Hello,

We rent robot kits to schools and science centres. Pupils build the robot, drive it for a week, take it apart and send it back, so every set is built and knocked about many times a year. We need a new tracked robot chassis kit that looks like a small lorry: 1,000 sets a year.

Built up, it must fit our storage trays: at most 340 mm long with anything that moves on it in any position, 200 mm wide and 150 mm high. It may weigh 3 kg with its battery. It carries 1 kg of the pupils' own equipment on its roof, held by M3 screws. With that load it should do 0.5 m/s on a level floor, climb a 15 degree ramp, turn on the spot on short carpet and keep 18 mm free under its body. It is used indoors, in the dry.

It must measure distances anywhere in the half circle ahead, notice obstacles behind, and follow a dark line on the floor. Pupils program it over USB and drive it over Bluetooth with the body closed. A teacher must be able to stop the motors while the program runs on.

Power comes from packs that we own: 11.1 V, 2,600 mAh, 56 x 68 x 19 mm, 150 g, with an XT30 plug. One should last an hour of lessons, be changed without taking the body off, and be impossible to connect wrongly. It should also charge in place from our 12.6 V, 1 A chargers, which have a 5.5 x 2.1 mm plug.

It has to take 100 N downward on the outer edge of either side, wherever a hand lands, 100 N against the middle of the front, and 20 N on the forward-looking sensor. We stow it any way up. Pupils have screwdrivers, hex keys and spanners, and a worn track must come off with the same tools.

## Design

**1. Turning on carpet sets the torque**

At the limits, 3 kg plus 1 kg weighs 40 N. I assume a rolling drag of 0.15 and a sideways friction of 0.6.

- Ramp: 40 × sin 15° + 0.15 × 40 × cos 15° = 16 N, or 8 N a track.
- Turn on the spot: with 164 mm between axles and 130 mm between tracks, 0.6 × 40 × 0.164 / 4 = 0.98 N m. That is 7.6 N a track, and drag makes it 10.6 N.

The belt's neutral line lies 34.5 mm from the axle, so the ramp takes 0.28 N m a motor and the turn 0.37 N m. A 37 mm gearmotor gives 0.35 N m rated, 0.6 N m at the driver's current limit and 200 rpm at 12 V. It climbs within its rating and turns on its short-time reserve. At 11.1 V it runs at 185 rpm unloaded: π × 0.069 × 185 / 60 = 0.67 m/s.

**2. The motors lie at opposite corners**

Gearbox, can and terminals reach 63 mm inward. Two motors on one axle line need a hull 126 mm wide inside, and the robot would be 218 mm wide: too much. Placed diagonally, they fit an 82 mm hull, and the width over the guards is 174 mm.

Each side plate therefore has two equal lobes, and either takes a motor or an idler. One flat plate serves both sides. The price is that the right track sits 10 mm ahead of the left.

**3. A track that comes off with a spanner**

A toothed drive would need matched teeth on wheel and belt. Plain rims are enough: with 15 N in each run and a friction of 0.5, half a turn of wrap passes 30 × (4.81 − 1) / (4.81 + 1) = 19.7 N, against 0.6 / 0.0345 = 17.4 N at peak torque. Lugs in a groove round each wheel keep the belt on in turns.

The natural rubber is moulded round a polyester tape that takes 130 N at 1% stretch. On fixed axles the 3.5 mm lugs would ask for about 11 mm more length, or 2%. So the idler's axle slides in a slot: 2.5 mm outward to tighten, and far enough inward to free about 25 mm of belt. Its nut is inside the hull, within a spanner's reach from below.

The belt's 30 N and a wheel's 10 N, a quarter of the 40 N, act 20 mm beyond the motor's boss: 32 × 20 = 640 N mm, or 30 MPa in the 6 mm shaft. A hand on the guard above adds 100 × 150 / 130 = 115 N, or 108 MPa. The motor's sintered bush carries these loads, and its wear and strength have to be tested.

**4. Steel threads for a body that is rebuilt every week**

Screws cut into a moulded shell would wear it out. The body is folded DC01 steel, 1 mm thick, between 1.5 mm side plates. One millimetre holds less than two turns of an M4 thread, so the threads are steel rivet nuts and clinched nuts and posts.

The cab is one piece from grille to rear wing and comes off with four screws. It measures 91 mm over its lamps and passes between guards that stand 94 mm apart. The payload bends the roof between its tabs with about 20 MPa.

**5. Guards that carry a hand**

A hand's 100 N acts 38 mm outside the guard's inner wall. Two M5 screws alone would leave the long ends free to tilt, so toward each end the wall hangs on a stud and leans on a foot 25.5 mm below it. The pairs share 100 × 38 / 25.5 = 149 N. Keyholes let the guard drop on to its studs before the screws go in. A hand near one end puts an estimated 310 MPa on the edge of a keyhole, and DC01 yields at about 210 MPa. The guards are therefore HC420LA steel, which yields at 420 MPa or more.

**6. One turning eye in front, two fixed ones behind**

Six fixed ultrasonic modules, each seeing about 30 degrees, would cover the half circle, but with a trigger and an echo line each they need 12 of the controller's pins. One module on a 9 g servo needs three and covers 180 degrees. The head, about 21 g at 15 mm from the axis, reaches 500 degrees a second in 0.05 s with 0.021 × 0.015² × 175 = 0.0008 N m, and the servo is rated at 0.05 N m.

A 20 N knock bends the servo bracket's two 6.5 mm arms, 32 mm below it, with 20 × 32 × 6 / (13 × 1.5²) = 131 MPa in 1.5 mm steel if they share it evenly. The pan axis lies nearer one, which takes up to 69%, or 181 MPa. In 1 mm it would be 2.25 times that, beyond the yield of about 210 MPa. The bumper is 1.5 mm thick for the same knock, which also turns it with 20 × 72.5 = 1,450 N mm. One screw in each ear would leave that to friction. Two, 12 mm apart, take it with 1,450 / (2 × 12) = 60 N each.

Two upright modules look backward. Five infrared modules look through the floor from 24.5 mm above the ground, inside their 10 to 50 mm range.

**7. Power that can't be plugged in wrongly**

The pack lies between the axles, pressed into foam under a strap. Its hatch opens from below, and one screw is 4 mm out of line, so it fits one way. The battery socket hangs under the control board, open from below. Only leads of the same kind share a plug.

One rocker cuts the motors and the other the logic. The bridges, limited to 2.9 A each, draw less than 6 A together, under a 7 A fuse. The motors' leads are tied back along their cans. The front sensor's lead passes beside the bonnet, so the cab lifts off without unplugging it. A releasable tie holds it under the deck, as a plain one would have to be cut at every rebuild.

**Making 1,000 sets**

- Sheet parts: laser cut, folded (all but the side plates) and powder coated. The guards are HC420LA, the rest DC01. All bends have a 1 mm inside radius. The guards' corners stay open, with round reliefs.
- Bumper: its side holes end 2 mm from a bend, so they are drilled after folding.
- Wheels: polypropylene, moulded over turned brass hubs, with 2 degrees of draft. Slides form the groove.
- Belts: pressed and cured round their tape in a mould that parts along the belt's middle.
- Idler axles: turned from 17 mm hexagon bar.
- Bought: motors, servo, sensors, controller, radio, switches and fasteners.

**Building it**

1. The shop sets all nuts and posts in the sheet.
2. Fit line sensors, strap and board to the floor.
3. Fit motors and idler axles to the side plates, and these to the floor.
4. Add the rear plate, deck and bumper.
5. Fit wheels, then belts with the idlers slid in; tighten.
6. Add the sensor head, plugs and radio, then battery and hatch.
7. Screw on the cab and hang the guards.

To change a track, take off its guard and loosen one nut from below.

**Check against the brief**

- Length: met without the bow, 301 of 340 mm with the head turned to its worst angle; to be checked again once the bow is drawn.
- Width and height: met, 174 of 200 and 133.5 of 150 mm.
- Mass: met by estimate, 2.5 of 3 kg, to which the bow and the clutch have to be added.
- Roof load of 1 kg with M3 holes: met, 20 MPa against a yield of about 210.
- Speed: about 0.6 m/s loaded; to be tested.
- Ramp and turn: met by calculation, 0.28 and 0.37 N m against 0.6 N m at the current limit; carpet to be tested, and the motors' heat, as the turn exceeds their rating.
- Free height: met on a hard floor, 20.5 mm under the lobes. On carpet the belts' 4.5 mm ribs sink in, and fully sunk they leave 16 mm, short of the 18; to be tested. Beyond 2.5 mm of sinking, larger wheels are needed.
- Sensing ahead, behind and below: provided; to be tested.
- USB and motor stop with the body closed: met.
- Bluetooth: to be tested, since the aerial is inside a steel cab.
- One hour: met if the average stays below 2.6 A, or about 2.3 A after charging in place, which stops at 4.1 V a cell; to be tested.
- Battery change, keyed plug, charging in place: met, though the hatch has four loose screws.
- 100 N on a side: at the middle an estimated 170 MPa at the peak, to be tested. Near the ends met by estimate: the edge of a keyhole sees 310 MPa and the guards' steel yields at 420 MPa or more, 420 / 310 = 1.35 times as much; to be tested too.
- 100 N on the front: met by calculation at the bumper, with about 64 MPa against 210. Missed higher up, where the sensor head stands in front and is made for 20 N. A steel bow on the side plates must stand ahead of the head, clear of its view, and take the 100 N. Its section has to be worked out, within the 39 mm of length to spare.
- 20 N on the sensor: to be tested. The screws in the bumper's ears hold it by calculation. Off centre, it can overpower the servo's plastic gears: missed, since 20 N on a can's outer edge makes 20 × 21 mm = 0.42 N m against the servo's 0.15 N m. The head needs a clutch that slips at 0.1 N m and catches in one position only, or a knock leaves it looking askew.
- Stowing any way up: met for the pack, which is held on all sides. Nose down, the sensor head touches first and may take more than its 20 N, as the robot weighs 25 N: missed without the bow, to be tested with it.
- Hand tools: met for the tracks and all screws, and the tie on the front sensor's lead opens by hand. Locking patches, nylon-insert nuts and cable ties wear out with rebuilding, so a bag of spares goes in each box: a second set of the patched screws and studs, two nuts and three ties.
- Weekly rebuilding: not shown. The plugs and the horn screw's thread in the servo's plastic output have to be tested for it. The drive wheels' set screws need locking patches, as threadlocker must be renewed each time.

The sensor stands 18.5 mm ahead of the guards, so it meets a wall first. The bow must take that knock before release; in trials until then, the program has to stop the robot in time.

The model that follows still lacks these changes:

- Holding up its release: the bow, the clutch and the set screws' patches.

design.py (build123d, millimetres) builds the pieces and their assembly, and ends with product, the parts list, where each made piece names the folder of its shop programs. Its other words: bodies: what moves as one, the first standing still; joins: how the copies of a body hold; joints: a tree, each at 0 in the pose drawn; couples: gears, screws, belts and cables; rolls: how it runs on the floor; cables: drawn only; order: each copy with the way it comes from, and how far; show: about six seconds of the product at work; along: threaded on before the wire is fixed; carries: the load of its use; yearly: how many are made in a year; spec: the ratings, loads, sizes and flows of such a product; drives: what moves each axis; tools: tool points with their payload. Part 1 of 3:

FILE: design.py
"""Tracked robot chassis kit: a folded steel body on two rubber tracks, with a panning range sensor on the nose.

x is the robot's left, the nose points to -y, the floor is z = 0.
"""

import math

from build123d import *


# Sheet
SHEET = 1  # the folded body
PLATE = 1.5  # side plates, bumper and servo bracket
BEND_R = 1  # inside radius of every bend
FOLD = BEND_R + SHEET  # from a flange's outer face to the start of its bend
RELIEF = 1.2  # width of a bend relief
CLEAR = {2: 2.4, 3: 3.4, 4: 4.5, 5: 5.5, 6: 6.6}  # clearance holes by thread
PITCH = {2: 0.4, 3: 0.5, 4: 0.7, 5: 0.8, 6: 1}
SPARE_HOLE = 3.2  # for the owner's M3 screws
MODULE_HOLE = 2.2  # for M2 screws, in the ultrasonic modules and the horn

# Fasteners
CHEESE_HEAD = {2: (3.8, 1.4, 0.5), 3: (5.5, 2, 0.8), 4: (7, 2.6, 1.2), 5: (8.5, 3.3, 1.2)}  # ISO 1207: across, high, slot
RIVET_HOLE = {4: 6, 5: 7}
RIVET_NECK, RIVET_THREAD, RIVET_TAIL = {4: 4.7, 5: 5.6}, {4: 4.5, 5: 5.5}, {4: 5.7, 5: 6.8}  # bore, threaded length, and length behind the sheet as set
RIVET_HEAD = 0.5  # a reduced head's height
LOCK_WASHER = (6, 0.5)  # captive on every M3 screw
CLINCH_HOLE, CLINCH_NUT_H = {3: 4.2, 4: 7.1, 5: 7.1}, 1.5  # for clinch nuts and standoffs
HEXAGON = {2: (4, 1.6), 3: (5.5, 2.4), 6: (10, 5.2), 8: (11, 2)}  # across flats, and a nut's height
NYLOC_H, NYLOC_CROWN = 7, 9.4  # ISO 7040 M6
STUD, STUD_THREAD_L, STUD_SHOULDER, STUD_HEAD = 4, 6, (5.5, 1.6), (8.5, 2.4)  # DIN 923 shoulder screw; across and long
KEYHOLE_D, KEYHOLE_SLOT, KEYHOLE_DROP = 9.5, 5.8, 7
TIE_W, TIE_T, TIE_HEAD = 2.5, 1, (5, 3.6, 4.7)  # cable ties
TIE_TAIL = 14  # from the band, through the head: a releasable tie keeps an end to pull
WIRE_D, THIN_WIRE_D, CORE_D, USB_D = 1.6, 1.2, 1.1, 3.5  # motor and battery wire, logic and charging wire, a ribbon's core, the USB lead

# Running gear
AXLE_Z = 40
MID_Y = -5  # the right track is the left one turned half round about this place
LOBE_PITCH = 168  # between the two gearbox seats of a side plate
SHAFT_OFFSET = 7  # output shaft from the gearbox's middle, as on every 37GB gearbox
WHEELBASE = 164
TRACK_X = 65
FRONT_LOBE_Y, REAR_LOBE_Y = MID_Y - LOBE_PITCH / 2, MID_Y + LOBE_PITCH / 2
DRIVE_Y = FRONT_LOBE_Y + SHAFT_OFFSET
IDLER_Y = DRIVE_Y + WHEELBASE

WHEEL_D, WHEEL_W, WHEEL_WALL = 67, 23, 2.4
WHEEL_DRAFT = 2
GROOVE_W, GROOVE_FLOOR_W, GROOVE_DEPTH = 7.2, 6.4, 4
BOSS_D, BOSS_TOP_D, BOSS_ROOT_D, BOSS_H, BOSS_STEP = 14.5, 11.5, 16, 4.2, 0.8
HUB_D, HUB_L, HUB_BORE = 9, 16, 6.1  # the bore takes the 6 mm motor shaft or the idler's journal
COLLAR_D, COLLAR_L = 15, 6
HUB_CHAMFER, SET_SCREW, SET_SCREW_L = 0.4, 3, 5
SET_SCREW_Z = -WHEEL_W / 2 - COLLAR_L / 2

BELT_W, BELT_T, RIBS = 25, 2, 48
CORD_W, CORD_T = 22, 0.4  # a woven polyester ply in the band's middle keeps the belt's length
CORD_RESTS, CORD_REST_W = 12, 1  # ridges in the mould carry it, and leave fine grooves between the lugs
BELT_GRIP = 0.1  # the rims press so far into the band
RIB_H, RIB_ROOT, RIB_TIP, RIB_BLEND = 4.5, 3, 1, 1.5
LUG_H, LUG_ROOT, LUG_TIP, LUG_W = 3.5, 9, 5.5, 5.6

# Gearmotor, side-shaft type 37GB
GEARBOX_D, GEARBOX_L, CAN_D, CAN_L = 37, 21, 27.7, 37
MOTOR_BOSS_D, MOTOR_BOSS_L, SHAFT_D, SHAFT_L, SHAFT_FLAT = 12, 4, 6, 36, 5.5
MOTOR_PCD, MOTOR_THREAD_L = 31, 4
MOTOR_SCREW_ANGLES = (90, 210, 330)  # three of its six threads are used
TERMINAL_PITCH, TERMINAL_L = 20, 5
MOTOR_TIE_Z = 4 - GEARBOX_L - CAN_L  # the leads are tied back along the can

# Idler axle. It is slid along its slot until each run of the belt pulls 15 N: the run's middle then gives 4 mm under 1.5 N
AXLE_THREAD, AXLE_CHAMFER, AXLE_FLATS, JOURNAL_D = 6, 0.7, 17, 6.05
AXLE_TAIL, AXLE_NOSE, END_PLAY = 10, 37.5, 0.2  # its two ends, from the side plate's outer face
WALL_WASHER, WHEEL_WASHER = (18, 1.6), (14, 1.2)  # outside, thick
TENSION_TRAVEL = 2.5  # beyond where it stands; the other way it slackens the belt by 25 mm, to get it on

# Side plates: points are (y, z)
HULL_X = 41  # inner face
WALL_X = HULL_X + PLATE
FLANGE_X = HULL_X - RIVET_HEAD  # outer face of the flanges that lie between the plates
FLAT_X = FLANGE_X - FOLD  # where their bends start
SILL_Z, BELTLINE_Z, SHOULDER_Z, TOP_Z = 26.5, 100.5, 120.5, 133.5
LOBE_R, TAIL_Y, TAIL_SLOPE = 19.5, 109, 55
TAIL_TOP_Y = 84
TAIL_KNEE_Z = SHOULDER_Z - (TAIL_Y - TAIL_TOP_Y) * math.tan(math.radians(TAIL_SLOPE))
FINGER_Y, FINGER_Z, FINGER_H = -125, 35, 27
THROAT_Y, THROAT_Z = -82.5, 72
PRONG_TIP = (10, 17)  # up the grille's slope: a prong stands behind each cheek
PILLAR = [(-90, 80), (-90, 89), (-58, TOP_Z)]
SKYLINE = [(-16.5, TOP_Z), (-16.5, 131.5), (-21.5, 127.5), (-16, 127.5), (0, 122.5), (4.5, 114.5), (12, SHOULDER_Z), (50, SHOULDER_Z),
           (58, TOP_Z), (80, TOP_Z), (80, 131.5), (73, 124.5), (79.5, 124.5), (79.5, SHOULDER_Z), (TAIL_TOP_Y, SHOULDER_Z)]
SIDE_WINDOW = [(-73.5, BELTLINE_Z), (-13.5, BELTLINE_Z), (-13.5, 107), (-4, 107), (1.5, 112), (-2.5, 120),
               (-17.5, 124.5), (-26, 124.5), (-34, 117.5), (-59.5, 117.5)]
SENSOR_MOUNTS = [(-51, 125.5), (73, 118)]  # spare holes for side-looking sensors
SIDE_SLOTS, SIDE_SLOT = [(78.5, 102.5), (87, 87), (87, 83.5)], (11, 1.6)
ROOF_SCREWS = [(-35.5, 126), (63.5, 126)]
DECK_SCREWS = [(0, 88.5), (27, 88.5)]
FLOOR_SCREWS = [(-20, AXLE_Z), (29.5, AXLE_Z)]
REAR_SCREWS = [(101, 62), (101, 75)]
BUMPER_SCREWS = [(-116.5, 29), (-116.5, 41)]  # two in each ear, or a knock on the sensor head turns the bumper

# Idler axle, along its length from the side plate
HUB_X = TRACK_X - WHEEL_W / 2 - COLLAR_L  # the hubs' inner faces
AXLE_HEX_L = HUB_X - END_PLAY - WALL_X  # the idler axle's hexagon, which is the hub's thrust face
JOURNAL_L = COLLAR_L + HUB_L - HUB_CHAMFER
DRIVE_SPACER = (12, HUB_X - HULL_X - MOTOR_BOSS_L)  # outside, long; a drive wheel stops on it, in line with its idler
AXLE_THREADS = [(AXLE_NOSE, AXLE_HEX_L + JOURNAL_L + PITCH[AXLE_THREAD]), (-AXLE_TAIL, -PLATE)]

# Cab
CAB_W, ROOF_Z, BONNET_Z, CAB_SLOPE = 80, 133, 93.5, 50
GRILLE_L, BONNET_FRONT_Y, BONNET_REAR_Y = 41.5, -104, -92.5
BROW_Y = BONNET_REAR_Y + (ROOF_Z - BONNET_Z) / math.tan(math.radians(CAB_SLOPE))
NOSE_PLAY = 0.5  # behind the cab's nose, to the prongs and the deck that back it
GRILLE_W = 91  # over the lamps' cheeks; grille points are (x, up the slope)
GRILLE_EDGE = [(18.5, 5.5), (26.5, 0), (CAB_W / 2, 0), (CAB_W / 2, 8), (GRILLE_W / 2, 13), (GRILLE_W / 2, 25.5), (CAB_W / 2, 31)]
GRILLE_SLITS, GRILLE_SLIT_W = [[(9, 22), (18, 27.7), (37, 27.7)], [(9, 16), (18, 10.3), (37, 10.3)]], 2
HEADLAMP = [(20, 20.5), (31, 20.4), (44, 23.7), (41, 15.5), (32, 14.8), (22, 16.5)]  # upper arc, lower arc
FOG_LAMP_AT, FOG_LAMP = (31.7, 3.9), (10.5, 3.2)
WINDOW_AT, WINDOW = (18.7, 30), (31, 20.5)
VENT_AT, VENT, VENT_PITCH, VENTS = (30, 11.7), (10, 1.5), 3, 4
WING_EDGE = [(24, 95), (33, 102), (CAB_W / 2, 102)]
WING_SLIT, SLIT_W = [(2, 77), (6, 82), (20, 82), (28, 90)], 1.6
ROOF_GRID_Y, ROOF_GRID = 26, (52, 16.5, 2, 4)  # pitches and counts
ROOF_HOLES = [(5.5, -36.5), (11, 73)]
ROOF_SLOT_AT, ROOF_SLOT = (-27, -36.5), (11, 4)
TAB_TOP_Z = ROOF_Z - FOLD
ROOF_TABS = [[(-46, TAB_TOP_Z), (-46, 117.5), (-34, 117.5), (-18, TAB_TOP_Z)], [(55.5, TAB_TOP_Z), (48.5, 119.5), (67, 119.5), (77.5, TAB_TOP_Z)]]

# Track guards: points are (y from the guard's middle, z below its top)
GUARD_W, GUARD_H, GUARD_L, GUARD_T, GUARD_SLOPE = 40, 37.5, 270, 1.2, 60
GUARD_Y, GUARD_Z, GUARD_POST = -1.5, 89, 6
GUARD_WALL_X = HULL_X + GUARD_POST  # on the ends of standoffs that are clinched in the side plate
GUARD_X = GUARD_WALL_X + GUARD_W / 2
GUARD_TOP_L = GUARD_L - 2 * GUARD_H / math.tan(math.radians(GUARD_SLOPE))
SEAM, CORNER_RELIEF_R = 0.2, 2.5
SKIRT_NOTCH = [(92.5, -29.5), (100.5, -GUARD_H)]
ZIGZAG = [(67, -19), (71.5, -23.5), (95.5, -23.5), (105, -32.5)]
APRON = [(52, -44.5), (59, -GUARD_H)]  # the inner wall's lower part
GUARD_SCREW_PITCH, GUARD_SCREW_Z = 59, 53.5
GUARD_SCREWS = [(GUARD_Y + side * GUARD_SCREW_PITCH / 2, GUARD_SCREW_Z) for side in (-1, 1)]
# Near each end the inner wall hangs on a stud and leans on a foot below it: the two take the tilt from a hand's weight
GUARD_STUD_PITCH, GUARD_STUD_Z, GUARD_FOOT_PITCH, GUARD_FOOT_Z = 144, 81, 136, 55.5
GUARD_STUDS = [(GUARD_Y + side * GUARD_STUD_PITCH / 2, GUARD_STUD_Z) for side in (-1, 1)]
GUARD_FEET = [(GUARD_Y + side * GUARD_FOOT_PITCH / 2, GUARD_FOOT_Z) for side in (-1, 1)]
CHEVRON_W, CHEVRON_H, CHEVRON_BAR, CHEVRON_PITCH = 29.5, 10, 1.9, 10.2
CHEVRON_END, CHEVRON_TOP = 6.5, 11  # first tip from the lower edge, and from the top's end

# Bumper: points are (x, z)
BUMPER_Y, BUMPER_TOP_Z = -124.5, 54
BUMPER_TAB_L, BUMPER_TAB_H = 15, 26
BUMPER_LIP = 9  # folded back along the top
BUMPER_CHIN = [(27, 28.5), (32.5, FINGER_Z - BUMPER_TAB_H / 2)]  # the face is cut away below it, between the ears
BUMPER_SLIT, BUMPER_SLIT_W = [(20, 34.7), (28.5, 40.7), (30, 40.7)], 1.8
NOSE_PITCH, NOSE_Z = 32, 44  # the two M5 threads for attachments

# Floor
FLOOR_Z, FLOOR_FRONT_Y, FLOOR_FLANGE_H = 31, -58, 18
BELLY_Z = FLOOR_Z - SHEET
PACK_W, PACK_L, PACK_H, PACK_Y = 56, 68, 19, 21  # three 18650 cells side by side
STOP_W, STOP_H, PACK_PLAY = 20, 12, 0.3
STOP_REACH = PACK_L / 2 + PACK_PLAY - BEND_R  # from the battery's middle to the bends of its stops
BAY_W, BAY_FRONT_Y = PACK_W + 2 * PACK_PLAY, PACK_Y - PACK_L / 2 - PACK_PLAY  # the notch that the battery comes up through
RAIL_PITCH = 68  # between the rows of screws on either side of it
HATCH_LAP, HATCH_EAR, HATCH_EAR_PITCH = 1.5, 9, 36
HATCH_KEY = 4  # one ear stands so far out of line, and the hatch goes on one way only
STRAP_W, STRAP_FOOT = 14, 4
PAD_L, PAD_T, PAD_GAP = 50, 5, 3.4  # the foam is squeezed by a third
STRAP_H = PACK_H + PAD_GAP - SHEET  # inside, above the floor
IR_PITCH, IR_COUNT, IR_Y = 15, 5, -42  # the line sensors lie on the floor and look through it, from 24 mm over the ground
IR_W, IR_L, IR_NOSE, IR_EYE_Y, IR_HEADER_Y = 12, 30, 15, -11, 13  # from its screw hole
IR_EYE, IR_PLAY = (6.4, 4.9, 8), 0.4  # the ITR20001 on its legs; its window in the floor keeps the module square
IR_TAIL_SLOT = (10, 4)  # in the floor under each header: it keeps the soldered pins off the steel

# Deck
DECK_Z, DECK_FRONT_Y, DECK_REAR_Y, DECK_FLANGE_H = 96, -66, 38, 17
DECK_NOSE_Y = BONNET_REAR_Y + (DECK_Z - BONNET_Z) / math.tan(math.radians(CAB_SLOPE)) + (SHEET + NOSE_PLAY) / math.sin(math.radians(CAB_SLOPE))
DECK_OPENING_Y, DECK_OPENING = -42, (36, 20)
DECK_EDGE_GRID, DECK_HOLE = (64, 12.5, 2, 3), (21.5, -48.5)
PLUG_OPENING_Y, PLUG_OPENING = 1, (56, 42)  # over the controller and the front plugs
NOSE_TIE_AT, TIE_SLOT, TIE_WEB = (-12, -57), (2, 3.5), 5

# Rear plate
REAR_BOTTOM_Z, REAR_FLANGE_L, REAR_FLANGE_H = 35, 16, 30
PANEL_L, ROCKER_X, PANEL_MID = 31, 27, 16.5  # the sloping switch panel
ROCKER_CUT, ROCKER_RIM, ROCKER_DEPTH = (19.2, 13), (21, 15, 2), 12.5  # 21 x 15 snap-in rocker
ROCKER_TAB_L, ROCKER_TABS, ROCKER_TIP = 7.5, (0, 7), 20
JACK_D, JACK_L, JACK_Z = 8, 13, 75  # 5.5 x 2.1 barrel socket, M8 x 1
USB_CUT, USB_EAR_PITCH, USB_EARS, USB_BODY = (13, 9.5), 28, (35, 10, 5), (16, 10, 20)  # panel socket; the cut-out passes a plug's grip
MINI_B = (7, 3.1, 6)  # a USB mini-B shell: wide, high and deep
USB_NECK, USB_GRIP, USB_BOOT_D, USB_BOOT_L = 1.5, (11.5, 8, 12), 6, 8  # the angled plug at the lead's other end
REAR_SONAR_X, REAR_SONAR_Z = 21.5, 59.5

# Ultrasonic module, HC-SR04
SONAR_W, SONAR_H, PCB_T = 45, 20, 1.6
CAN_PITCH, TRANSDUCER_D, TRANSDUCER_L, TRANSDUCER_HOLE = 26, 16, 12, 16.5
SONAR_HOLES, SONAR_POST = (41, 16.5), 6
HEADER_PITCH, HEADER_BAR, PIN, PIN_L, PIN_TAIL = 2.54, 2.5, 0.64, 6, 3
SLEEVE_T, SLEEVE_L = 3, 7  # over the pins that a module's lead is soldered to

# Sensor pan: the kit's 9 g micro servo and its two brackets, which screw to the bumper's threads
PAN_Y, SHELF_Z = -142, 78.5
SERVO_L, SERVO_W, SERVO_UP, SERVO_DOWN, SERVO_AXIS = 22.8, 12.2, 6.8, 15.9, 6.1
EARS_L, EAR_T, EAR_PITCH, EAR_HOLE = 32.3, 2.5, 27.8, 2
SERVO_CROWN_D, SERVO_CROWN_H, SPLINE_D, SPLINE_H, SPLINE_TEETH = 11.6, 4, 4.8, 3, 21
SPLINE_TOP, SPLINE_THREAD_L = SERVO_UP + SERVO_CROWN_H + SPLINE_H, 4.5
SERVO_X = SERVO_AXIS - SERVO_L / 2
SERVO_LEAD_Z = 4 - SERVO_DOWN
HORN_L, HORN_T, HORN_HUB_D, HORN_PITCH = 28, 1.5, 7.2, 17
HORN_Z = SPLINE_TOP + 1.2  # its top, above the shelf
BRACKET_W, BRACKET_FOOT_H, FORK_ARM, FORK_PLAY = 47, 7, 6.5, 0.5
BRACKET_KNEE_Z, BRACKET_LEAN, FORK_ROOT, FORK_TAPER = 52, 26, 17, 26
MASK_W, MASK_H, MASK_Y, SONAR_Z = 48, 24, -8, 14  # sensor bracket, from the top of the horn
MASK_NOTCH, MASK_FOOT_W, MASK_FOOT_Y = (15, 8, 6), 24, 5

# Control board
BOARD_W, BOARD_L, BOARD_CORNER_R, BOARD_Y, BOARD_POST = 76, 84, 2, 24, 30
BOARD_Z = FLOOR_Z + BOARD_POST
BOARD_HOLES, BOARD_HOLE = [(side * RAIL_PITCH / 2, y) for side in (-1, 1) for y in (-32, 24)], 3.2
SERIES = {"PH": (2, 3.9, 4.5, 6), "XH": (2.5, 4.9, 5.75, 7), "VH": (3.96, 3.9, 8.5, 10)}  # JST: pitch, length beyond the pins, depth, height
PLUG_PROUD, PLUG_GRIP, SOCKET_WALL, SOCKET_FLOOR = 2.8, 0.05, 0.8, 2
PIN_ROW, POWER_PIN_HOLE = 0.5, 1.7  # a socket's pins from its middle; the hole for a JST VH pin
SOCKETS = {  # series, ways and place on the board; only leads of the same kind share a plug
    **{f"Line {k + 1}": ("XH", 3, (k - 2) * 11.4, -37.5) for k in range(IR_COUNT)},
    "Left motor": ("VH", 2, -23, -27.5), "Nose sonar": ("XH", 4, -6, -29), "Servo": ("PH", 3, 12, -29),
    "Right motor": ("VH", 2, 6, 25), "Motor switch": ("VH", 3, 22.5, 22.5),
    "Logic switch": ("PH", 2, -29, 37.5), "Charger": ("XH", 2, 0, 37.5), "Right sonar": ("XH", 4, -14, 37.5), "Left sonar": ("XH", 4, 14, 37.5),
}
XT30_AT, XT30, XT30_PITCH, XT30_HOLE = (26.5, 36.5), (10.2, 5.2, 10.7), 5, 1.8  # the battery's socket, under the board behind the hatch
XT30_DEPTH, XT30_PROUD = 6.5, 6  # its plug, inside and outside it
NANO_AT, NANO, NANO_ROWS, NANO_PINS = (12.2, -12.1), (43.2, 17.8), 15.24, 15  # the controller; its USB socket looks to -x
NANO_USB, NANO_MOUTH = (7.7, 3.9, 9), 24.1  # that socket, and its mouth from the middle
RADIO_AT, RADIO, RADIO_SOCKET_H = (0.8, 2.6), (15.5, 36), 8.5  # HC-06, upright in its socket
RADIO_SLOT = (16.5, 5)  # in the deck: it steadies the radio, whose aerial stands above

UP = (Align.CENTER, Align.CENTER, Align.MIN)
DOWN = (Align.CENTER, Align.CENTER, Align.MAX)
FLIP = Rot(180, 0, 0)


# ---------------------------------------------------------------- sketch helpers

def slant(point, angle, length):
    """The point that lies length away at angle."""
    return point[0] + length * math.cos(math.radians(angle)), point[1] + length * math.sin(math.radians(angle))


def both_sides(half):
    """A line of points with its mirror image before it."""
    return [(-x, y) for x, y in reversed(half)] + list(half)


def beside(line, distance):
    """The line that runs at a distance to the right of this one, with mitred corners."""
    points = [Vector(p) for p in line]
    rights = [(b - a).normalized().cross(Vector(0, 0, 1)) for a, b in zip(points, points[1:])]
    pairs = zip(rights[:1] + rights, rights + rights[-1:])
    return [tuple(p + (m + n) * (distance / (1 + m.dot(n))))[:2] for p, (m, n) in zip(points, pairs)]


def outline(*points):
    """A polygon's corners, anticlockwise."""
    area = sum(a[0] * b[1] - a[1] * b[0] for a, b in zip(points, points[1:] + points[:1]))
    return points if area > 0 else points[::-1]


def slit(line, width):
    """The outline of a slit along a line."""
    return outline(*beside(line, width / 2), *reversed(beside(line, -width / 2)))


def corners(sketch, *points):
    """The sketch's corners nearest to the points."""
    return [sketch.vertices().sort_by_distance((*p, 0))[0] for p in points]


def strip(*line, thickness=SHEET):
    """The section of a bent strip: the line is one face, and the metal lies to its right."""
    back = beside(line, thickness)
    with BuildSketch() as section:
        Polygon(*outline(*line, *reversed(back)), align=None)
        for k in range(1, len(line) - 1):
            a, b, c = (Vector(p) for p in line[k - 1:k + 2])
            outer, inner = (line[k], back[k]) if (b - a).cross(c - b).Z < 0 else (back[k], line[k])
            fillet(corners(section, inner), BEND_R)
            fillet(corners(section, outer), BEND_R + thickness)
    return section.sketch


def bend(start, angle, length, thickness=SHEET):
    """A bend along the x axis of the plane start, which lies on the sheet's outer face: it starts toward +y and turns inward."""
    with BuildPart() as fold:
        with BuildSketch(Plane.XZ):
            Rectangle(length, thickness, align=(Align.CENTER, Align.MAX))
        revolve(axis=Axis((0, 0, -BEND_R - thickness), (-1, 0, 0)), revolution_arc=angle)
    return start * fold.part


def edge(at, way, normal):
    """The plane of a sheet's edge at a point, from which a bend goes on along way."""
    return Plane(at, x_dir=Vector(way).cross(Vector(normal)), z_dir=normal)


def ramp(y, z, slope):
    """A plane across the robot that rises from (y, z) toward the tail."""
    return Plane((0, y, z), x_dir=(1, 0, 0), z_dir=(0, -math.sin(math.radians(slope)), math.cos(math.radians(slope))))


def sonar_cutouts(posts):
    """Holes for an ultrasonic module's two cans and for its posts."""
    with BuildSketch() as holes:
        with GridLocations(CAN_PITCH, 0, 2, 1):
            Circle(TRANSDUCER_HOLE / 2)
        with Locations(*posts):
            Circle(CLEAR[2] / 2)
    return holes.sketch


SONAR_POSTS = [(i * SONAR_HOLES[0] / 2, j * SONAR_HOLES[1] / 2) for i, j in ((-1, -1), (1, 1), (-1, 1), (1, -1))]
GRILLE = ramp(*slant((BONNET_FRONT_Y, BONNET_Z), CAB_SLOPE, -GRILLE_L), CAB_SLOPE)
WINDSCREEN = ramp(BONNET_REAR_Y, BONNET_Z, CAB_SLOPE)
PANEL = ramp(*slant((TAIL_Y, TAIL_KNEE_Z), 180 - TAIL_SLOPE, PANEL_MID), -TAIL_SLOPE)
REAR_SONARS = [Plane((side * REAR_SONAR_X, TAIL_Y, REAR_SONAR_Z), x_dir=(0, 0, -side), z_dir=(0, 1, 0)) for side in (1, -1)]
JACK = Plane((0, TAIL_Y, JACK_Z), x_dir=(1, 0, 0), z_dir=(0, 1, 0))
MASK = Plane((0, MASK_Y, SONAR_Z), x_dir=(1, 0, 0), z_dir=(0, -1, 0))
IR_PLACES = [((k - (IR_COUNT - 1) / 2) * IR_PITCH, IR_Y) for k in range(IR_COUNT)]
POST_PLACES = [(x, BOARD_Y + y) for x, y in BOARD_HOLES]
STRAP_PLACES = [(side * RAIL_PITCH / 2, PACK_Y) for side in (-1, 1)]
HATCH_PLACES = [(x, y + way * HATCH_EAR_PITCH / 2 + HATCH_KEY * (x > 0 > way)) for x, y in STRAP_PLACES for way in (-1, 1)]
EAR_PLACES = [(SERVO_X + side * EAR_PITCH / 2, 0) for side in (-1, 1)]


# ---------------------------------------------------------------- sheet pieces

def make_side_plate():
    """One plate serves both sides: each lobe takes a gearmotor or an idler's axle."""
    prong = [tuple(GRILLE.from_local_coords((0, up, -SHEET - NOSE_PLAY)))[1:] for up in PRONG_TIP]
    with BuildPart() as plate:
        with BuildSketch() as side:
            Polygon(*outline((THROAT_Y, SILL_Z), (THROAT_Y, THROAT_Z), *prong, *PILLAR, *SKYLINE,
                             (TAIL_Y, TAIL_KNEE_Z), (TAIL_Y, AXLE_Z), (REAR_LOBE_Y + 12, SILL_Z)), align=None)
            with Locations((FRONT_LOBE_Y, AXLE_Z), (REAR_LOBE_Y, AXLE_Z)):
                Circle(LOBE_R)
            with Locations((FINGER_Y, FINGER_Z)):
                RectangleRounded(FRONT_LOBE_Y - FINGER_Y, FINGER_H, 1.5, align=(Align.MIN, Align.CENTER))
            fillet(corners(side, (THROAT_Y, AXLE_Z + LOBE_R), (THROAT_Y, THROAT_Z), *PILLAR, (TAIL_Y, AXLE_Z)), 3)
            fillet(corners(side, *prong), 1)
            Polygon(*outline(*SIDE_WINDOW), align=None, mode=Mode.SUBTRACT)
            with Locations(*SIDE_SLOTS):
                Rectangle(*SIDE_SLOT, mode=Mode.SUBTRACT)
            for lobe_y, inward in ((FRONT_LOBE_Y, 1), (REAR_LOBE_Y, -1)):
                with Locations(*[slant((lobe_y, AXLE_Z), angle, MOTOR_PCD / 2) for angle in MOTOR_SCREW_ANGLES]):
                    Circle(CLEAR[3] / 2, mode=Mode.SUBTRACT)
                with Locations((lobe_y + inward * SHAFT_OFFSET, AXLE_Z)):
                    Circle(MOTOR_BOSS_D / 2 + 0.25, mode=Mode.SUBTRACT)
                with Locations((lobe_y, AXLE_Z)):  # the idler's slot, which tensions the belt
                    SlotCenterPoint((0, 0), (IDLER_Y - REAR_LOBE_Y + TENSION_TRAVEL, 0), CLEAR[6], mode=Mode.SUBTRACT)
            with Locations(*ROOF_SCREWS, *DECK_SCREWS, *REAR_SCREWS, *SENSOR_MOUNTS):
                Circle(CLEAR[4] / 2, mode=Mode.SUBTRACT)
            with Locations(*FLOOR_SCREWS, *BUMPER_SCREWS):
                Circle(CLEAR[5] / 2, mode=Mode.SUBTRACT)
            for places, d in ((GUARD_SCREWS, 5), (GUARD_STUDS + GUARD_FEET, STUD)):
                with Locations(*places):
                    Circle(CLINCH_HOLE[d] / 2, mode=Mode.SUBTRACT)
        extrude(amount=PLATE)
    return plate.part


def make_cab():
    """Grille, bonnet, windscreen, roof and wing from one blank, with four tabs for the side plates."""
    wing_y = WING_EDGE[-1][1]
    with BuildPart() as cab:
        waist = slant((BONNET_FRONT_Y, BONNET_Z), CAB_SLOPE, GRILLE_EDGE[-1][1] - GRILLE_L)
        extrude(Plane.YZ * strip(waist, (BONNET_FRONT_Y, BONNET_Z), (BONNET_REAR_Y, BONNET_Z), (BROW_Y, ROOF_Z), (wing_y, ROOF_Z)), CAB_W / 2, both=True)
        with BuildSketch(GRILLE):
            Polygon(*outline(*both_sides(GRILLE_EDGE)), align=None)
            with BuildLine():
                brow = ThreePointArc(*HEADLAMP[:3])
                chin = ThreePointArc(*HEADLAMP[3:])
                Line(brow @ 1, chin @ 0)
                Line(chin @ 1, brow @ 0)
            lamp = make_face(mode=Mode.SUBTRACT)
            mirror(lamp, Plane.YZ, mode=Mode.SUBTRACT)
            with Locations(*both_sides([FOG_LAMP_AT])):
                Rectangle(*FOG_LAMP, mode=Mode.SUBTRACT)
            for half in GRILLE_SLITS:
                Polygon(*slit(both_sides(half), GRILLE_SLIT_W), align=None, mode=Mode.SUBTRACT)
        extrude(amount=-SHEET)
        with BuildSketch(WINDSCREEN):
            with Locations(*both_sides([WINDOW_AT])):
                Rectangle(*WINDOW)
            with Locations(*both_sides([VENT_AT])):
                with GridLocations(0, VENT_PITCH, 1, VENTS):
                    Rectangle(*VENT)
        extrude(amount=-SHEET, mode=Mode.SUBTRACT)
        with BuildSketch(Plane.XY.offset(ROOF_Z)):
            Polygon(*outline(*both_sides(WING_EDGE[:2])), align=None)
            Polygon(*slit(WING_SLIT, SLIT_W), align=None)
            with Locations(*ROOF_HOLES):
                Circle(CLEAR[4] / 2)
            for tab in ROOF_TABS:  # room for each tab's bend and its reliefs
                with Locations((CAB_W / 2, (tab[0][0] + tab[-1][0]) / 2)):
                    Rectangle(2 * (CAB_W / 2 - FLAT_X), tab[-1][0] - tab[0][0])
                with Locations((CAB_W / 2, tab[0][0] - RELIEF / 2), (CAB_W / 2, tab[-1][0] + RELIEF / 2)):
                    SlotOverall(2 * (CAB_W / 2 - FLAT_X + RELIEF), RELIEF)
            mirror(about=Plane.YZ)
            with Locations((0, ROOF_GRID_Y)):
                with GridLocations(*ROOF_GRID):
                    Circle(SPARE_HOLE / 2)
            with Locations(ROOF_SLOT_AT):
                SlotOverall(*ROOF_SLOT)
        extrude(amount=-SHEET, mode=Mode.SUBTRACT)
        with BuildPart():
            for tab in ROOF_TABS:
                add(bend(edge((FLAT_X, (tab[0][0] + tab[-1][0]) / 2, ROOF_Z), (1, 0, 0), (0, 0, 1)), 90, tab[-1][0] - tab[0][0]))
            with BuildSketch(Plane.YZ.offset(FLANGE_X)):
                for tab in ROOF_TABS:
                    Polygon(*outline(*tab), align=None)
                with Locations(*ROOF_SCREWS):
                    Circle(RIVET_HOLE[4] / 2, mode=Mode.SUBTRACT)
            extrude(amount=-SHEET)
            mirror(about=Plane.YZ)
    return cab.part


def chevrons(first, count):
    """A column of chevron slits that point to -y, the first with its tip at y = first."""
    inset = CHEVRON_BAR * CHEVRON_W / 2 / CHEVRON_H
    with BuildSketch() as column:
        with Locations(*[(0, first + k * CHEVRON_PITCH) for k in range(count)]):
            Polygon((0, 0), (CHEVRON_W / 2, CHEVRON_H), (CHEVRON_W / 2 - inset, CHEVRON_H), (0, CHEVRON_BAR),
                    (inset - CHEVRON_W / 2, CHEVRON_H), (-CHEVRON_W / 2, CHEVRON_H), align=None)
    return column.sketch


def make_guard():
    """A tray with sloping ends and open corners; the skirt is at +x. Both sides take the same piece."""
    half_w, top_y, tip_y, fold = GUARD_W / 2, GUARD_TOP_L / 2, GUARD_L / 2, BEND_R + GUARD_T
    rise, setback = math.sin(math.radians(GUARD_SLOPE)), fold * math.tan(math.radians(GUARD_SLOPE / 2))
    flat_x, flat_y, end_l = half_w - fold, top_y - setback, GUARD_H / rise - setback
    bite = math.sqrt(CORNER_RELIEF_R ** 2 - GUARD_T ** 2) - GUARD_T  # what a corner relief takes off the end of a bend
    wall_tip = tip_y - (GUARD_T + SEAM) / rise
    wall_end = [(wall_tip, -GUARD_H), slant((wall_tip, -GUARD_H), 180 - GUARD_SLOPE, (GUARD_H - fold) / rise)]
    with BuildPart() as guard:
        with BuildSketch():
            Rectangle(2 * flat_x, 2 * flat_y)
            with GridLocations(2 * (flat_x + GUARD_T), 2 * (flat_y + GUARD_T), 2, 2):
                Circle(CORNER_RELIEF_R, mode=Mode.SUBTRACT)
            with PolarLocations(0, 2):
                add(chevrons(CHEVRON_TOP - top_y, 2), mode=Mode.SUBTRACT)
        extrude(amount=-GUARD_T)
        with BuildPart():  # the two ends
            add(bend(edge((0, -flat_y, 0), (0, -1, 0), (0, 0, 1)), GUARD_SLOPE, 2 * (flat_x - bite), GUARD_T))
            with BuildSketch(ramp(-tip_y, -GUARD_H, GUARD_SLOPE)):
                Rectangle(GUARD_W - 2 * (GUARD_T + SEAM), end_l, align=(Align.CENTER, Align.MIN))
                with Locations(*both_sides([(flat_x + GUARD_T, end_l + GUARD_T)])):
                    Circle(CORNER_RELIEF_R, mode=Mode.SUBTRACT)
                add(chevrons(CHEVRON_END, 3), mode=Mode.SUBTRACT)
            extrude(amount=-GUARD_T)
            mirror(about=Plane.XZ)
        for side, lower_edge in ((1, SKIRT_NOTCH), (-1, APRON)):
            add(bend(edge((side * flat_x, 0, 0), (side, 0, 0), (0, 0, 1)), 90, 2 * (flat_y - bite), GUARD_T))
            with BuildSketch(Plane.YZ.offset(side * half_w)):
                Polygon(*outline(*both_sides(lower_edge + wall_end)), align=None)
                with Locations(*both_sides([(flat_y + GUARD_T, GUARD_T - fold)])):
                    Circle(CORNER_RELIEF_R, mode=Mode.SUBTRACT)
                if side > 0:
                    for way in (1, -1):
                        Polygon(*slit([(way * y, z) for y, z in ZIGZAG], SLIT_W), align=None, mode=Mode.SUBTRACT)
                else:
                    with Locations(*both_sides([(GUARD_SCREW_PITCH / 2, GUARD_SCREW_Z - GUARD_Z)])):
                        Circle(CLEAR[5] / 2, mode=Mode.SUBTRACT)
                    with Locations(*[(y - GUARD_Y, z - GUARD_Z - KEYHOLE_DROP) for y, z in GUARD_STUDS]):
                        Circle(KEYHOLE_D / 2, mode=Mode.SUBTRACT)
                        SlotOverall(KEYHOLE_DROP + STUD_SHOULDER[0] / 2, KEYHOLE_SLOT, rotation=90, align=(Align.MIN, Align.CENTER), mode=Mode.SUBTRACT)
            extrude(amount=-side * GUARD_T)
    return guard.part


def side_flanges(face_y, way, z, height, length, holes, hole_d, thickness=SHEET):
    """Two flanges, folded from the upright edges of a plate that stands across the hull at face_y, toward way along y."""
    fold = BEND_R + thickness
    with BuildPart() as flanges:
        add(bend(edge((FLANGE_X - fold, face_y, z), (1, 0, 0), (0, -way, 0)), 90, height, thickness))
        with BuildSketch(Plane.YZ.offset(FLANGE_X)) as flange:
            with Locations((face_y + way * (fold + length) / 2, z)):
                Rectangle(length - fold, height)
            fillet(flange.vertices().group_by(Axis.X)[-1 if way > 0 else 0], 1.5)
            with Locations(*holes):
                Circle(hole_d / 2, mode=Mode.SUBTRACT)
        extrude(amount=-thickness)
        mirror(about=Plane.YZ)
    return flanges.part


def make_bumper():
    """A face with a stiffening lip along its top, and an ear at each end. A knock on the sensor head twists it, so it is as thick as the side plates."""
    ear_z = BUMPER_CHIN[-1][1]
    with BuildPart() as bumper:
        section = strip((BUMPER_Y, ear_z), (BUMPER_Y, BUMPER_TOP_Z), (BUMPER_Y + BUMPER_LIP, BUMPER_TOP_Z), thickness=PLATE)
        extrude(Plane.YZ * section, FLANGE_X - BEND_R - PLATE, both=True)
        with BuildSketch(Plane.XZ.offset(-BUMPER_Y)):
            Polygon(*outline(*both_sides(BUMPER_CHIN)), align=None)
            Polygon(*slit(both_sides(BUMPER_SLIT), BUMPER_SLIT_W), align=None)
            with Locations(*both_sides([(NOSE_PITCH / 2, NOSE_Z)])):
                Circle(RIVET_HOLE[5] / 2)
        extrude(amount=-PLATE, mode=Mode.SUBTRACT)
        add(side_flanges(BUMPER_Y, 1, FINGER_Z, BUMPER_TAB_H, BUMPER_TAB_L, BUMPER_SCREWS, RIVET_HOLE[5], PLATE))
    return bumper.part


def make_rear_plate():
    """An upright face for two range sensors and the charge socket, under a sloping panel for the switches and the USB socket."""
    with BuildPart() as plate:
        knee = (TAIL_Y, TAIL_KNEE_Z)
        extrude(Plane.YZ * strip(slant(knee, 180 - TAIL_SLOPE, PANEL_L), knee, (TAIL_Y, REAR_BOTTOM_Z)), FLAT_X, both=True)
        with BuildSketch(PANEL):
            with GridLocations(2 * ROCKER_X, 0, 2, 1):
                Rectangle(*ROCKER_CUT, rotation=90)
            RectangleRounded(*USB_CUT, 1.5)
            with GridLocations(USB_EAR_PITCH, 0, 2, 1):
                Circle(CLEAR[3] / 2)
        extrude(amount=-SHEET, mode=Mode.SUBTRACT)
        with BuildSketch(JACK):
            Circle(JACK_D / 2 + 0.15)
        extrude(amount=-SHEET, mode=Mode.SUBTRACT)
        for place in REAR_SONARS:
            extrude(place * sonar_cutouts(SONAR_POSTS[:2]), SHEET, both=True, mode=Mode.SUBTRACT)
        middle = (REAR_SCREWS[0][1] + REAR_SCREWS[1][1]) / 2
        add(side_flanges(TAIL_Y, -1, middle, REAR_FLANGE_H, REAR_FLANGE_L, REAR_SCREWS, RIVET_HOLE[4]))
    return plate.part


def battery_stop(start):
    """A short tab, folded square from the edge start."""
    with BuildPart() as stop:
        add(bend(Plane.XY, 90, STOP_W))
        with BuildSketch(Plane.XZ.offset(-FOLD)) as tab:
            with Locations((0, -FOLD)):
                Rectangle(STOP_W, STOP_H - FOLD, align=(Align.CENTER, Align.MAX))
            fillet(tab.vertices().group_by(Axis.Y)[0], 1.5)
        extrude(amount=SHEET)
    return start * stop.part


def make_floor():
    """A channel between the two motors, notched from the rear for the battery."""
    with BuildPart() as floor:
        section = strip((FLANGE_X, BELLY_Z + FLOOR_FLANGE_H), (FLANGE_X, BELLY_Z), (-FLANGE_X, BELLY_Z), (-FLANGE_X, BELLY_Z + FLOOR_FLANGE_H))
        extrude(Plane.XZ.offset(-FLOOR_FRONT_Y) * section, PACK_Y + STOP_REACH - FLOOR_FRONT_Y, dir=(0, 1, 0))
        with BuildSketch(Plane.YZ):
            with Locations(*FLOOR_SCREWS):
                Circle(RIVET_HOLE[5] / 2)
        extrude(amount=FLANGE_X, both=True, mode=Mode.SUBTRACT)
        with BuildSketch(Plane.XY.offset(BELLY_Z)):
            with Locations((0, BAY_FRONT_Y)):
                RectangleRounded(BAY_W, 2 * PACK_L, 1, align=(Align.CENTER, Align.MIN))
            with Locations(*IR_PLACES, *STRAP_PLACES, *HATCH_PLACES):
                Circle(CLINCH_HOLE[3] / 2)
            with Locations(*[(x, y + IR_EYE_Y) for x, y in IR_PLACES]):
                Rectangle(IR_EYE[0] + IR_PLAY, IR_EYE[1] + IR_PLAY)
            with Locations(*[(x, y + IR_HEADER_Y) for x, y in IR_PLACES]):
                SlotOverall(*IR_TAIL_SLOT)
            with Locations(*POST_PLACES):
                Circle(CLEAR[3] / 2)
        extrude(amount=SHEET, mode=Mode.SUBTRACT)
    return floor.part


def make_battery_hatch():
    """Screwed on from below, it carries the battery and has an upturned stop behind it."""
    rear_y = PACK_Y + STOP_REACH
    with BuildPart() as hatch:
        with BuildSketch(Plane.XY.offset(BELLY_Z)):
            with Locations((0, rear_y)):
                RectangleRounded(BAY_W + 2 * HATCH_LAP, rear_y - BAY_FRONT_Y + HATCH_LAP, 3, align=(Align.CENTER, Align.MAX))
            with Locations(*[(x / 2, y) for x, y in HATCH_PLACES]):
                SlotCenterToCenter(RAIL_PITCH / 2, HATCH_EAR)
            with Locations(*HATCH_PLACES):
                Circle(CLEAR[3] / 2, mode=Mode.SUBTRACT)
        extrude(amount=-SHEET)
        add(battery_stop(edge((0, rear_y, BELLY_Z - SHEET), (0, 1, 0), (0, 0, -1))))
    return hatch.part


def make_deck():
    """The shelf inside the cab. Its nose backs the windscreen, and its openings let fingers and a driver down to the board."""
    with BuildPart() as deck:
        section = strip((-FLANGE_X, DECK_Z - DECK_FLANGE_H), (-FLANGE_X, DECK_Z), (FLANGE_X, DECK_Z), (FLANGE_X, DECK_Z - DECK_FLANGE_H))
        extrude(Plane.XZ.offset(-DECK_FRONT_Y) * section, DECK_REAR_Y - DECK_FRONT_Y, dir=(0, 1, 0))
        with BuildSketch(Plane.XY.offset(DECK_Z)) as nose:
            with Locations((0, DECK_FRONT_Y)):
                Rectangle(2 * FLAT_X, DECK_FRONT_Y - DECK_NOSE_Y, align=(Align.CENTER, Align.MAX))
            fillet(nose.vertices().group_by(Axis.Y)[0], 3)
        extrude(amount=-SHEET)
        with BuildSketch(Plane.YZ):
            with Locations(*DECK_SCREWS):
                Circle(RIVET_HOLE[4] / 2)
        extrude(amount=FLANGE_X, both=True, mode=Mode.SUBTRACT)
        with BuildSketch(Plane.XY.offset(DECK_Z)):
            with Locations((0, DECK_OPENING_Y)):
                RectangleRounded(*DECK_OPENING, 4)
                with GridLocations(*DECK_EDGE_GRID):
                    Circle(SPARE_HOLE / 2)
            with Locations(*both_sides([DECK_HOLE])):
                Circle(SPARE_HOLE / 2)
            with Locations((0, PLUG_OPENING_Y)):
                RectangleRounded(*PLUG_OPENING, 4)
            with Locations((RADIO_AT[0], BOARD_Y + RADIO_AT[1] + PCB_T / 2)):
                RectangleRounded(*RADIO_SLOT, 1)
            with Locations(*[(x, y) for x, y in POST_PLACES if y < DECK_REAR_Y]):
                Circle(CLEAR[4] / 2)
            with Locations(NOSE_TIE_AT):
                with GridLocations(TIE_WEB + TIE_SLOT[0], 0, 2, 1):
                    Rectangle(*TIE_SLOT)
        extrude(amount=-SHEET, mode=Mode.SUBTRACT)
    return deck.part


def make_battery_strap():
    """A hat section across the floor's notch: the battery is pressed up into its foam pad, behind the hook of its tongue."""
    with BuildPart() as strap:
        underside = both_sides([(BAY_W / 2, STRAP_H), (BAY_W / 2, 0), (RAIL_PITCH / 2 + STRAP_FOOT, 0)])
        extrude(Plane.XZ * strip(*reversed(underside)), STRAP_W / 2, both=True)
        with BuildSketch():
            with GridLocations(RAIL_PITCH, 0, 2, 1):
                Circle(CLEAR[3] / 2)
        extrude(amount=SHEET, mode=Mode.SUBTRACT)
        with BuildSketch(Plane.XY.offset(STRAP_H)):
            Rectangle(STOP_W, STOP_REACH, align=(Align.CENTER, Align.MAX))
        extrude(amount=SHEET)
        add(battery_stop(edge((0, -STOP_REACH, STRAP_H + SHEET), (0, -1, 0), (0, 0, 1))))
    return strap.part


def make_servo_bracket():
    """A foot on the bumper, a web that leans clear of the grille, and a fork for the servo's ears."""
    foot_y = BUMPER_Y - RIVET_HEAD
    shelf_y = foot_y - (SHELF_Z - BRACKET_KNEE_Z) * math.tan(math.radians(BRACKET_LEAN))
    gap = SERVO_L + FORK_PLAY
    arm_x = SERVO_X + gap / 2 + FORK_ARM
    with BuildPart() as bracket:
        line = (PAN_Y - SERVO_W / 2, SHELF_Z), (shelf_y, SHELF_Z), (foot_y, BRACKET_KNEE_Z), (foot_y, NOSE_Z - BRACKET_FOOT_H)
        extrude(Plane.YZ * strip(*line, thickness=PLATE), BRACKET_W / 2, both=True)
        with BuildSketch(ramp(foot_y, BRACKET_KNEE_Z, 90 + BRACKET_LEAN)):
            with Locations((SERVO_X, FORK_ROOT)):
                RectangleRounded(gap, 2 * FORK_ROOT, 1, align=(Align.CENTER, Align.MIN))
            Polygon((BRACKET_W / 2, FORK_ARM), (BRACKET_W / 2, 3 * FORK_ROOT), (arm_x, 3 * FORK_ROOT), (arm_x, FORK_TAPER), align=None)
        extrude(amount=FORK_ROOT, both=True, mode=Mode.SUBTRACT)
        with BuildSketch(Plane.XY.offset(SHELF_Z)):
            with Locations(*[(x, PAN_Y) for x, _ in EAR_PLACES]):
                Circle(CLEAR[2] / 2)
        extrude(amount=-PLATE, mode=Mode.SUBTRACT)
        with BuildSketch(Plane.XZ.offset(-foot_y)):
            with Locations(*both_sides([(NOSE_PITCH / 2, NOSE_Z)])):
                Circle(CLEAR[5] / 2)
        extrude(amount=PLATE, mode=Mode.SUBTRACT)
    return bracket.part


def make_sensor_bracket():
    """A mask for the two cans, with a foot on the servo's horn; the pan axis is z."""
    mouth, root, depth = MASK_NOTCH
    top = FOLD + MASK_H - SONAR_Z
    with BuildPart() as bracket:
        with BuildSketch(MASK):
            with Locations((0, top)):
                RectangleRounded(MASK_W, MASK_H, 2, align=(Align.CENTER, Align.MAX))
            Polygon(*outline(*both_sides([(root / 2, top - depth), (mouth / 2, top)])), align=None, mode=Mode.SUBTRACT)
            add(sonar_cutouts(SONAR_POSTS), mode=Mode.SUBTRACT)
        extrude(amount=-SHEET)
        add(bend(edge((0, MASK_Y, FOLD), (0, 0, -1), (0, -1, 0)), 90, MASK_FOOT_W))
        with BuildSketch() as foot:
            with Locations((0, MASK_FOOT_Y)):
                Rectangle(MASK_FOOT_W, MASK_FOOT_Y - MASK_Y - FOLD, align=(Align.CENTER, Align.MAX))
            fillet(foot.vertices().group_by(Axis.Y)[-1], 2)
            Circle(CLEAR[4] / 2, mode=Mode.SUBTRACT)  # clears the horn's screw
            with GridLocations(HORN_PITCH, 0, 2, 1):
                Circle(CLEAR[2] / 2, mode=Mode.SUBTRACT)
        extrude(amount=SHEET)
    return bracket.part


# ---------------------------------------------------------------- running gear

def make_wheel():
    """A grooved pulley with a solid web, moulded over its hub; z is the axle, +z the outer side."""
    rim, side, lean = WHEEL_D / 2, WHEEL_W / 2, math.tan(math.radians(WHEEL_DRAFT))
    bed, shoulder, web = rim - GROOVE_DEPTH, GROOVE_W / 2 + WHEEL_WALL - 0.4, WHEEL_WALL / 2
    half = [(bed - WHEEL_WALL, web), (bed - WHEEL_WALL + lean * (shoulder - web), shoulder),
            (rim - WHEEL_WALL - lean * (side - shoulder), shoulder), (rim - WHEEL_WALL, side),
            (rim, side), (rim, GROOVE_W / 2), (bed, GROOVE_FLOOR_W / 2)]
    boss = [(BOSS_TOP_D / 2, BOSS_H), (BOSS_D / 2, web + BOSS_STEP), (BOSS_ROOT_D / 2, web + BOSS_STEP), (BOSS_ROOT_D / 2 + lean * BOSS_STEP, web)]
    inside_corners = [(r, way * z) for r, z in half[:3] + half[-1:] for way in (1, -1)] + [(BOSS_D / 2, -web)]
    with BuildPart() as wheel:
        with BuildSketch(Plane.XZ) as section:
            Polygon(*outline((HUB_D / 2, BOSS_H), *boss, *half, *[(r, -z) for r, z in reversed(half)],
                             (BOSS_D / 2 + lean * (side - web), -web), (BOSS_D / 2, -side), (HUB_D / 2, -side)), align=None)
            fillet(corners(section, *inside_corners), WHEEL_WALL / 2)
            fillet(corners(section, boss[1], boss[3]), WHEEL_WALL / 4)
        revolve(axis=Axis.Z)
    return wheel.part

def make_wheel_hub():
    """A bush with a collar for the set screw, placed as it lies in the wheel."""
    # The body is knurled, which keys it in the moulding; it is drawn plain
    low, neck, top = -WHEEL_W / 2 - COLLAR_L, -WHEEL_W / 2, HUB_L - WHEEL_W / 2
    with BuildPart() as hub:
        with BuildSketch(Plane.XZ) as section:
            Polygon((HUB_BORE / 2, low), (COLLAR_D / 2, low), (COLLAR_D / 2, neck), (HUB_D / 2, neck), (HUB_D / 2, top), (HUB_BORE / 2, top), align=None)
            chamfer(corners(section, (HUB_BORE / 2, low), (COLLAR_D / 2, low), (HUB_BORE / 2, top)), HUB_CHAMFER)
        revolve(axis=Axis.Z)
        with BuildSketch(Plane.YZ):
            with Locations((0, SET_SCREW_Z)):
                Circle(SET_SCREW / 2)  # M3
        extrude(amount=COLLAR_D, mode=Mode.SUBTRACT)
    return hub.part


def make_idler_axle():
    """A stub from hexagon bar: a plain journal for the hub between two M6 ends. z = 0 lies on the side plate."""
    thread_r, journal_end = AXLE_THREAD / 2, AXLE_HEX_L + JOURNAL_L
    with BuildPart() as axle:
        with BuildSketch(Plane.XZ) as section:
            Polygon((0, -AXLE_TAIL), (thread_r, -AXLE_TAIL), (thread_r, 0), (AXLE_FLATS, 0), (AXLE_FLATS, AXLE_HEX_L), (JOURNAL_D / 2, AXLE_HEX_L),
                    (JOURNAL_D / 2, journal_end), (thread_r, journal_end + END_PLAY), (thread_r, AXLE_NOSE), (0, AXLE_NOSE), align=None)
            chamfer(corners(section, (thread_r, -AXLE_TAIL), (thread_r, AXLE_NOSE)), AXLE_CHAMFER)
        revolve(axis=Axis.Z)
        with BuildSketch():
            RegularPolygon(AXLE_FLATS / 2, 6, major_radius=False)
        extrude(amount=AXLE_NOSE, both=True, mode=Mode.INTERSECT)
    return axle.part


def belt_stations(count=RIBS):
    """Places evenly spaced along the band's middle: y points out of the belt, from its inner face."""
    radius, turn = WHEEL_D / 2, math.pi * (WHEEL_D + BELT_T) / 2
    half = []
    for k in range(count // 2):
        run = (k + 0.5) * (WHEELBASE + turn) / (count // 2)
        angle = max(run - WHEELBASE, 0) / turn * 180
        half.append(Location((WHEELBASE / 2 - min(run, WHEELBASE), 0), angle) * Location((0, radius)))
    return half + [Rot(0, 0, 180) * station for station in half]


def make_belt_cord():
    with BuildPart() as cord:
        with BuildSketch():
            SlotCenterToCenter(WHEELBASE, WHEEL_D + BELT_T + CORD_T)
            SlotCenterToCenter(WHEELBASE, WHEEL_D + BELT_T - CORD_T, mode=Mode.SUBTRACT)
        extrude(amount=CORD_W / 2, both=True)
    return cord.part


def make_track_belt():
    """An endless band, moulded round its cord, with grousers outside and a row of guide lugs inside."""
    sink = BELT_T / 2  # ribs and lugs are rooted in the band
    with BuildPart() as belt:
        with BuildSketch() as tread:
            SlotCenterToCenter(WHEELBASE, WHEEL_D + 2 * BELT_T)
            with Locations(*belt_stations()):
                Polygon(*outline(*both_sides([(RIB_TIP / 2, BELT_T + RIB_H), (RIB_ROOT / 2, sink)])), align=None)
            roots = [place * Pos(side * RIB_ROOT / 2, BELT_T) for place in belt_stations() for side in (-1, 1)]
            fillet(corners(tread, *[tuple(root.position)[:2] for root in roots]), RIB_BLEND)
            SlotCenterToCenter(WHEELBASE, WHEEL_D - 2 * BELT_GRIP, mode=Mode.SUBTRACT)
            with Locations(*belt_stations(CORD_RESTS)):
                Rectangle(CORD_REST_W, BELT_T - CORD_T + BELT_GRIP, mode=Mode.SUBTRACT)
        extrude(amount=BELT_W / 2, both=True)
        with BuildSketch():
            with Locations(*belt_stations()):
                Polygon(*outline(*both_sides([(LUG_TIP / 2, -LUG_H), (LUG_ROOT / 2, sink / 2)])), align=None)
        extrude(amount=LUG_W / 2, both=True)
        add(make_belt_cord(), mode=Mode.SUBTRACT)
    return belt.part


def make_control_board():
    with BuildPart() as board:
        with BuildSketch():
            RectangleRounded(BOARD_W, BOARD_L, BOARD_CORNER_R)
            with Locations(*BOARD_HOLES):
                Circle(BOARD_HOLE / 2, mode=Mode.SUBTRACT)
            with Locations(*[(x + side * (ways - 1) * SERIES[series][0] / 2, y + PIN_ROW)
                             for series, ways, x, y in SOCKETS.values() if series == "VH" for side in (-1, 1)]):
                Circle(POWER_PIN_HOLE / 2, mode=Mode.SUBTRACT)
            with Locations(XT30_AT):
                with GridLocations(XT30_PITCH, 0, 2, 1):
                    Circle(XT30_HOLE / 2, mode=Mode.SUBTRACT)
        extrude(amount=PCB_T)
    return board.part


# ---------------------------------------------------------------- bought units

def make_gearmotor():
    """Its face is z = 0 and the shaft is z; the gearbox and the motor lie at -x."""
    back = -GEARBOX_L - CAN_L
    with BuildPart() as motor:
        with Locations((-SHAFT_OFFSET, 0, 0)):
            Cylinder(GEARBOX_D / 2, GEARBOX_L, align=DOWN)
            Cylinder(CAN_D / 2, -back, align=DOWN)
        fillet(motor.edges().filter_by(GeomType.CIRCLE).group_by(Axis.Z)[0], 1)
        with Locations((-SHAFT_OFFSET, 0, 0)):
            with PolarLocations(MOTOR_PCD / 2, 6, 30):
                Cylinder(1.5, MOTOR_THREAD_L, align=DOWN, mode=Mode.SUBTRACT)  # M3
        with Locations((-SHAFT_OFFSET, 0, back)):
            Cylinder(5, 2.5, align=DOWN)  # rear bearing
            with GridLocations(0, TERMINAL_PITCH, 1, 2):
                Box(3, 0.5, TERMINAL_L, align=DOWN)
        with Locations((-SHAFT_OFFSET, 0, back + 8)):
            with PolarLocations(CAN_D / 2, 2, 25):
                Box(2, 7, 3, mode=Mode.SUBTRACT)  # vents over the brushes
        Cylinder(MOTOR_BOSS_D / 2, MOTOR_BOSS_L, align=UP)
        Cylinder(SHAFT_D / 2 + 0.03, 4 * MOTOR_BOSS_L, mode=Mode.SUBTRACT)  # sintered bush
    return motor.part


def make_gearmotor_shaft():
    with BuildPart() as shaft:
        Cylinder(SHAFT_D / 2, SHAFT_L, align=UP)
        Cylinder(SHAFT_D / 2, 2 * MOTOR_BOSS_L - 0.1, align=DOWN)
        chamfer(shaft.edges().group_by(Axis.Z)[-1], 0.4)
        with Locations((SHAFT_FLAT - SHAFT_D / 2, 0, TRACK_X + SET_SCREW_Z - HULL_X)):
            Box(SHAFT_D, SHAFT_D, COLLAR_L + 2, align=(Align.MIN, Align.CENTER, Align.CENTER), mode=Mode.SUBTRACT)  # flat
    return shaft.part


def make_servo_case():
    """The ears' underside is z = 0 and the output is z."""
    with BuildPart() as case:
        with BuildSketch(Plane.XY.offset(-SERVO_DOWN)):
            with Locations((SERVO_X, 0)):
                RectangleRounded(SERVO_L, SERVO_W, 0.6)
        extrude(amount=SERVO_DOWN + SERVO_UP)
        with BuildSketch():
            with Locations((SERVO_X, 0)):
                RectangleRounded(EARS_L, SERVO_W, 1)
            with Locations(*EAR_PLACES):
                Circle(EAR_HOLE / 2, mode=Mode.SUBTRACT)
        extrude(amount=EAR_T)
        with BuildSketch(Plane.XY.offset(SERVO_UP)):
            Circle(SERVO_CROWN_D / 2)
            with Locations((-SERVO_CROWN_D / 2 - 0.8, 0)):
                Circle(2.8)  # cover of the second gear
        extrude(amount=SERVO_CROWN_H)
        with Locations((0, 0, SERVO_UP + SERVO_CROWN_H)):
            Hole(SPLINE_D / 2 + 0.05, SERVO_CROWN_H)
    return case.part


def spline():
    """The section of the servo's output spline."""
    with BuildSketch() as teeth:
        Circle(SPLINE_D / 2)
        with PolarLocations(SPLINE_D / 2, SPLINE_TEETH):
            Rectangle(0.4, 0.3, mode=Mode.SUBTRACT)
    return teeth.sketch


def make_servo_output():
    with BuildPart() as output:
        extrude(Plane.XY.offset(SPLINE_TOP) * spline(), -SPLINE_H)
        with Locations((0, 0, SPLINE_TOP - SPLINE_H)):
            Cylinder(SPLINE_D / 2, SERVO_CROWN_H - 0.1, align=DOWN)
        with Locations((0, 0, SPLINE_TOP)):
            Hole(1, SPLINE_THREAD_L)  # M2
    return output.part


def make_servo_horn():
    """One hole of each arm is opened for an M2 screw."""
    with BuildPart() as horn:
        with BuildSketch(Plane.XY.offset(HORN_Z)):
            SlotOverall(HORN_L, 5)
            with GridLocations(HORN_PITCH, 0, 2, 1):
                Circle(MODULE_HOLE / 2, mode=Mode.SUBTRACT)
        extrude(amount=-HORN_T)
        with Locations((0, 0, HORN_Z)):
            Cylinder(HORN_HUB_D / 2, HORN_Z - SPLINE_TOP + SPLINE_H - 0.5, align=DOWN)
            Hole(MODULE_HOLE / 2)
        extrude(Plane.XY.offset(SPLINE_TOP) * spline(), -SPLINE_H, mode=Mode.SUBTRACT)
    return horn.part


def header_pins(ways):
    """A pin header's bar and pins, standing on z = 0."""
    with BuildPart() as header:
        Box(ways * HEADER_PITCH, HEADER_BAR, HEADER_BAR, align=UP)
        with GridLocations(HEADER_PITCH, 0, ways, 1):
            Box(PIN, PIN, HEADER_BAR + PIN_L, align=UP)
    return header.part


SONAR_HEADER = Location((0, SONAR_H / 2 - HEADER_BAR, -PCB_T - HEADER_BAR / 2), (-90, 0, 0))
IR_HEADER = Location((0, IR_HEADER_Y, PCB_T))
SLEEVE_END = Pos(0, 0, HEADER_BAR + SLEEVE_L)
NANO_PORT = Plane((-NANO_MOUTH, 0, HEADER_BAR + PCB_T + NANO_USB[1] / 2), x_dir=(0, -1, 0), z_dir=(-1, 0, 0)).location
USB_EXIT = Location((0, USB_GRIP[1] / 2 + USB_BOOT_L, USB_NECK + USB_GRIP[2] - USB_GRIP[1] / 2), (-90, 0, 0))
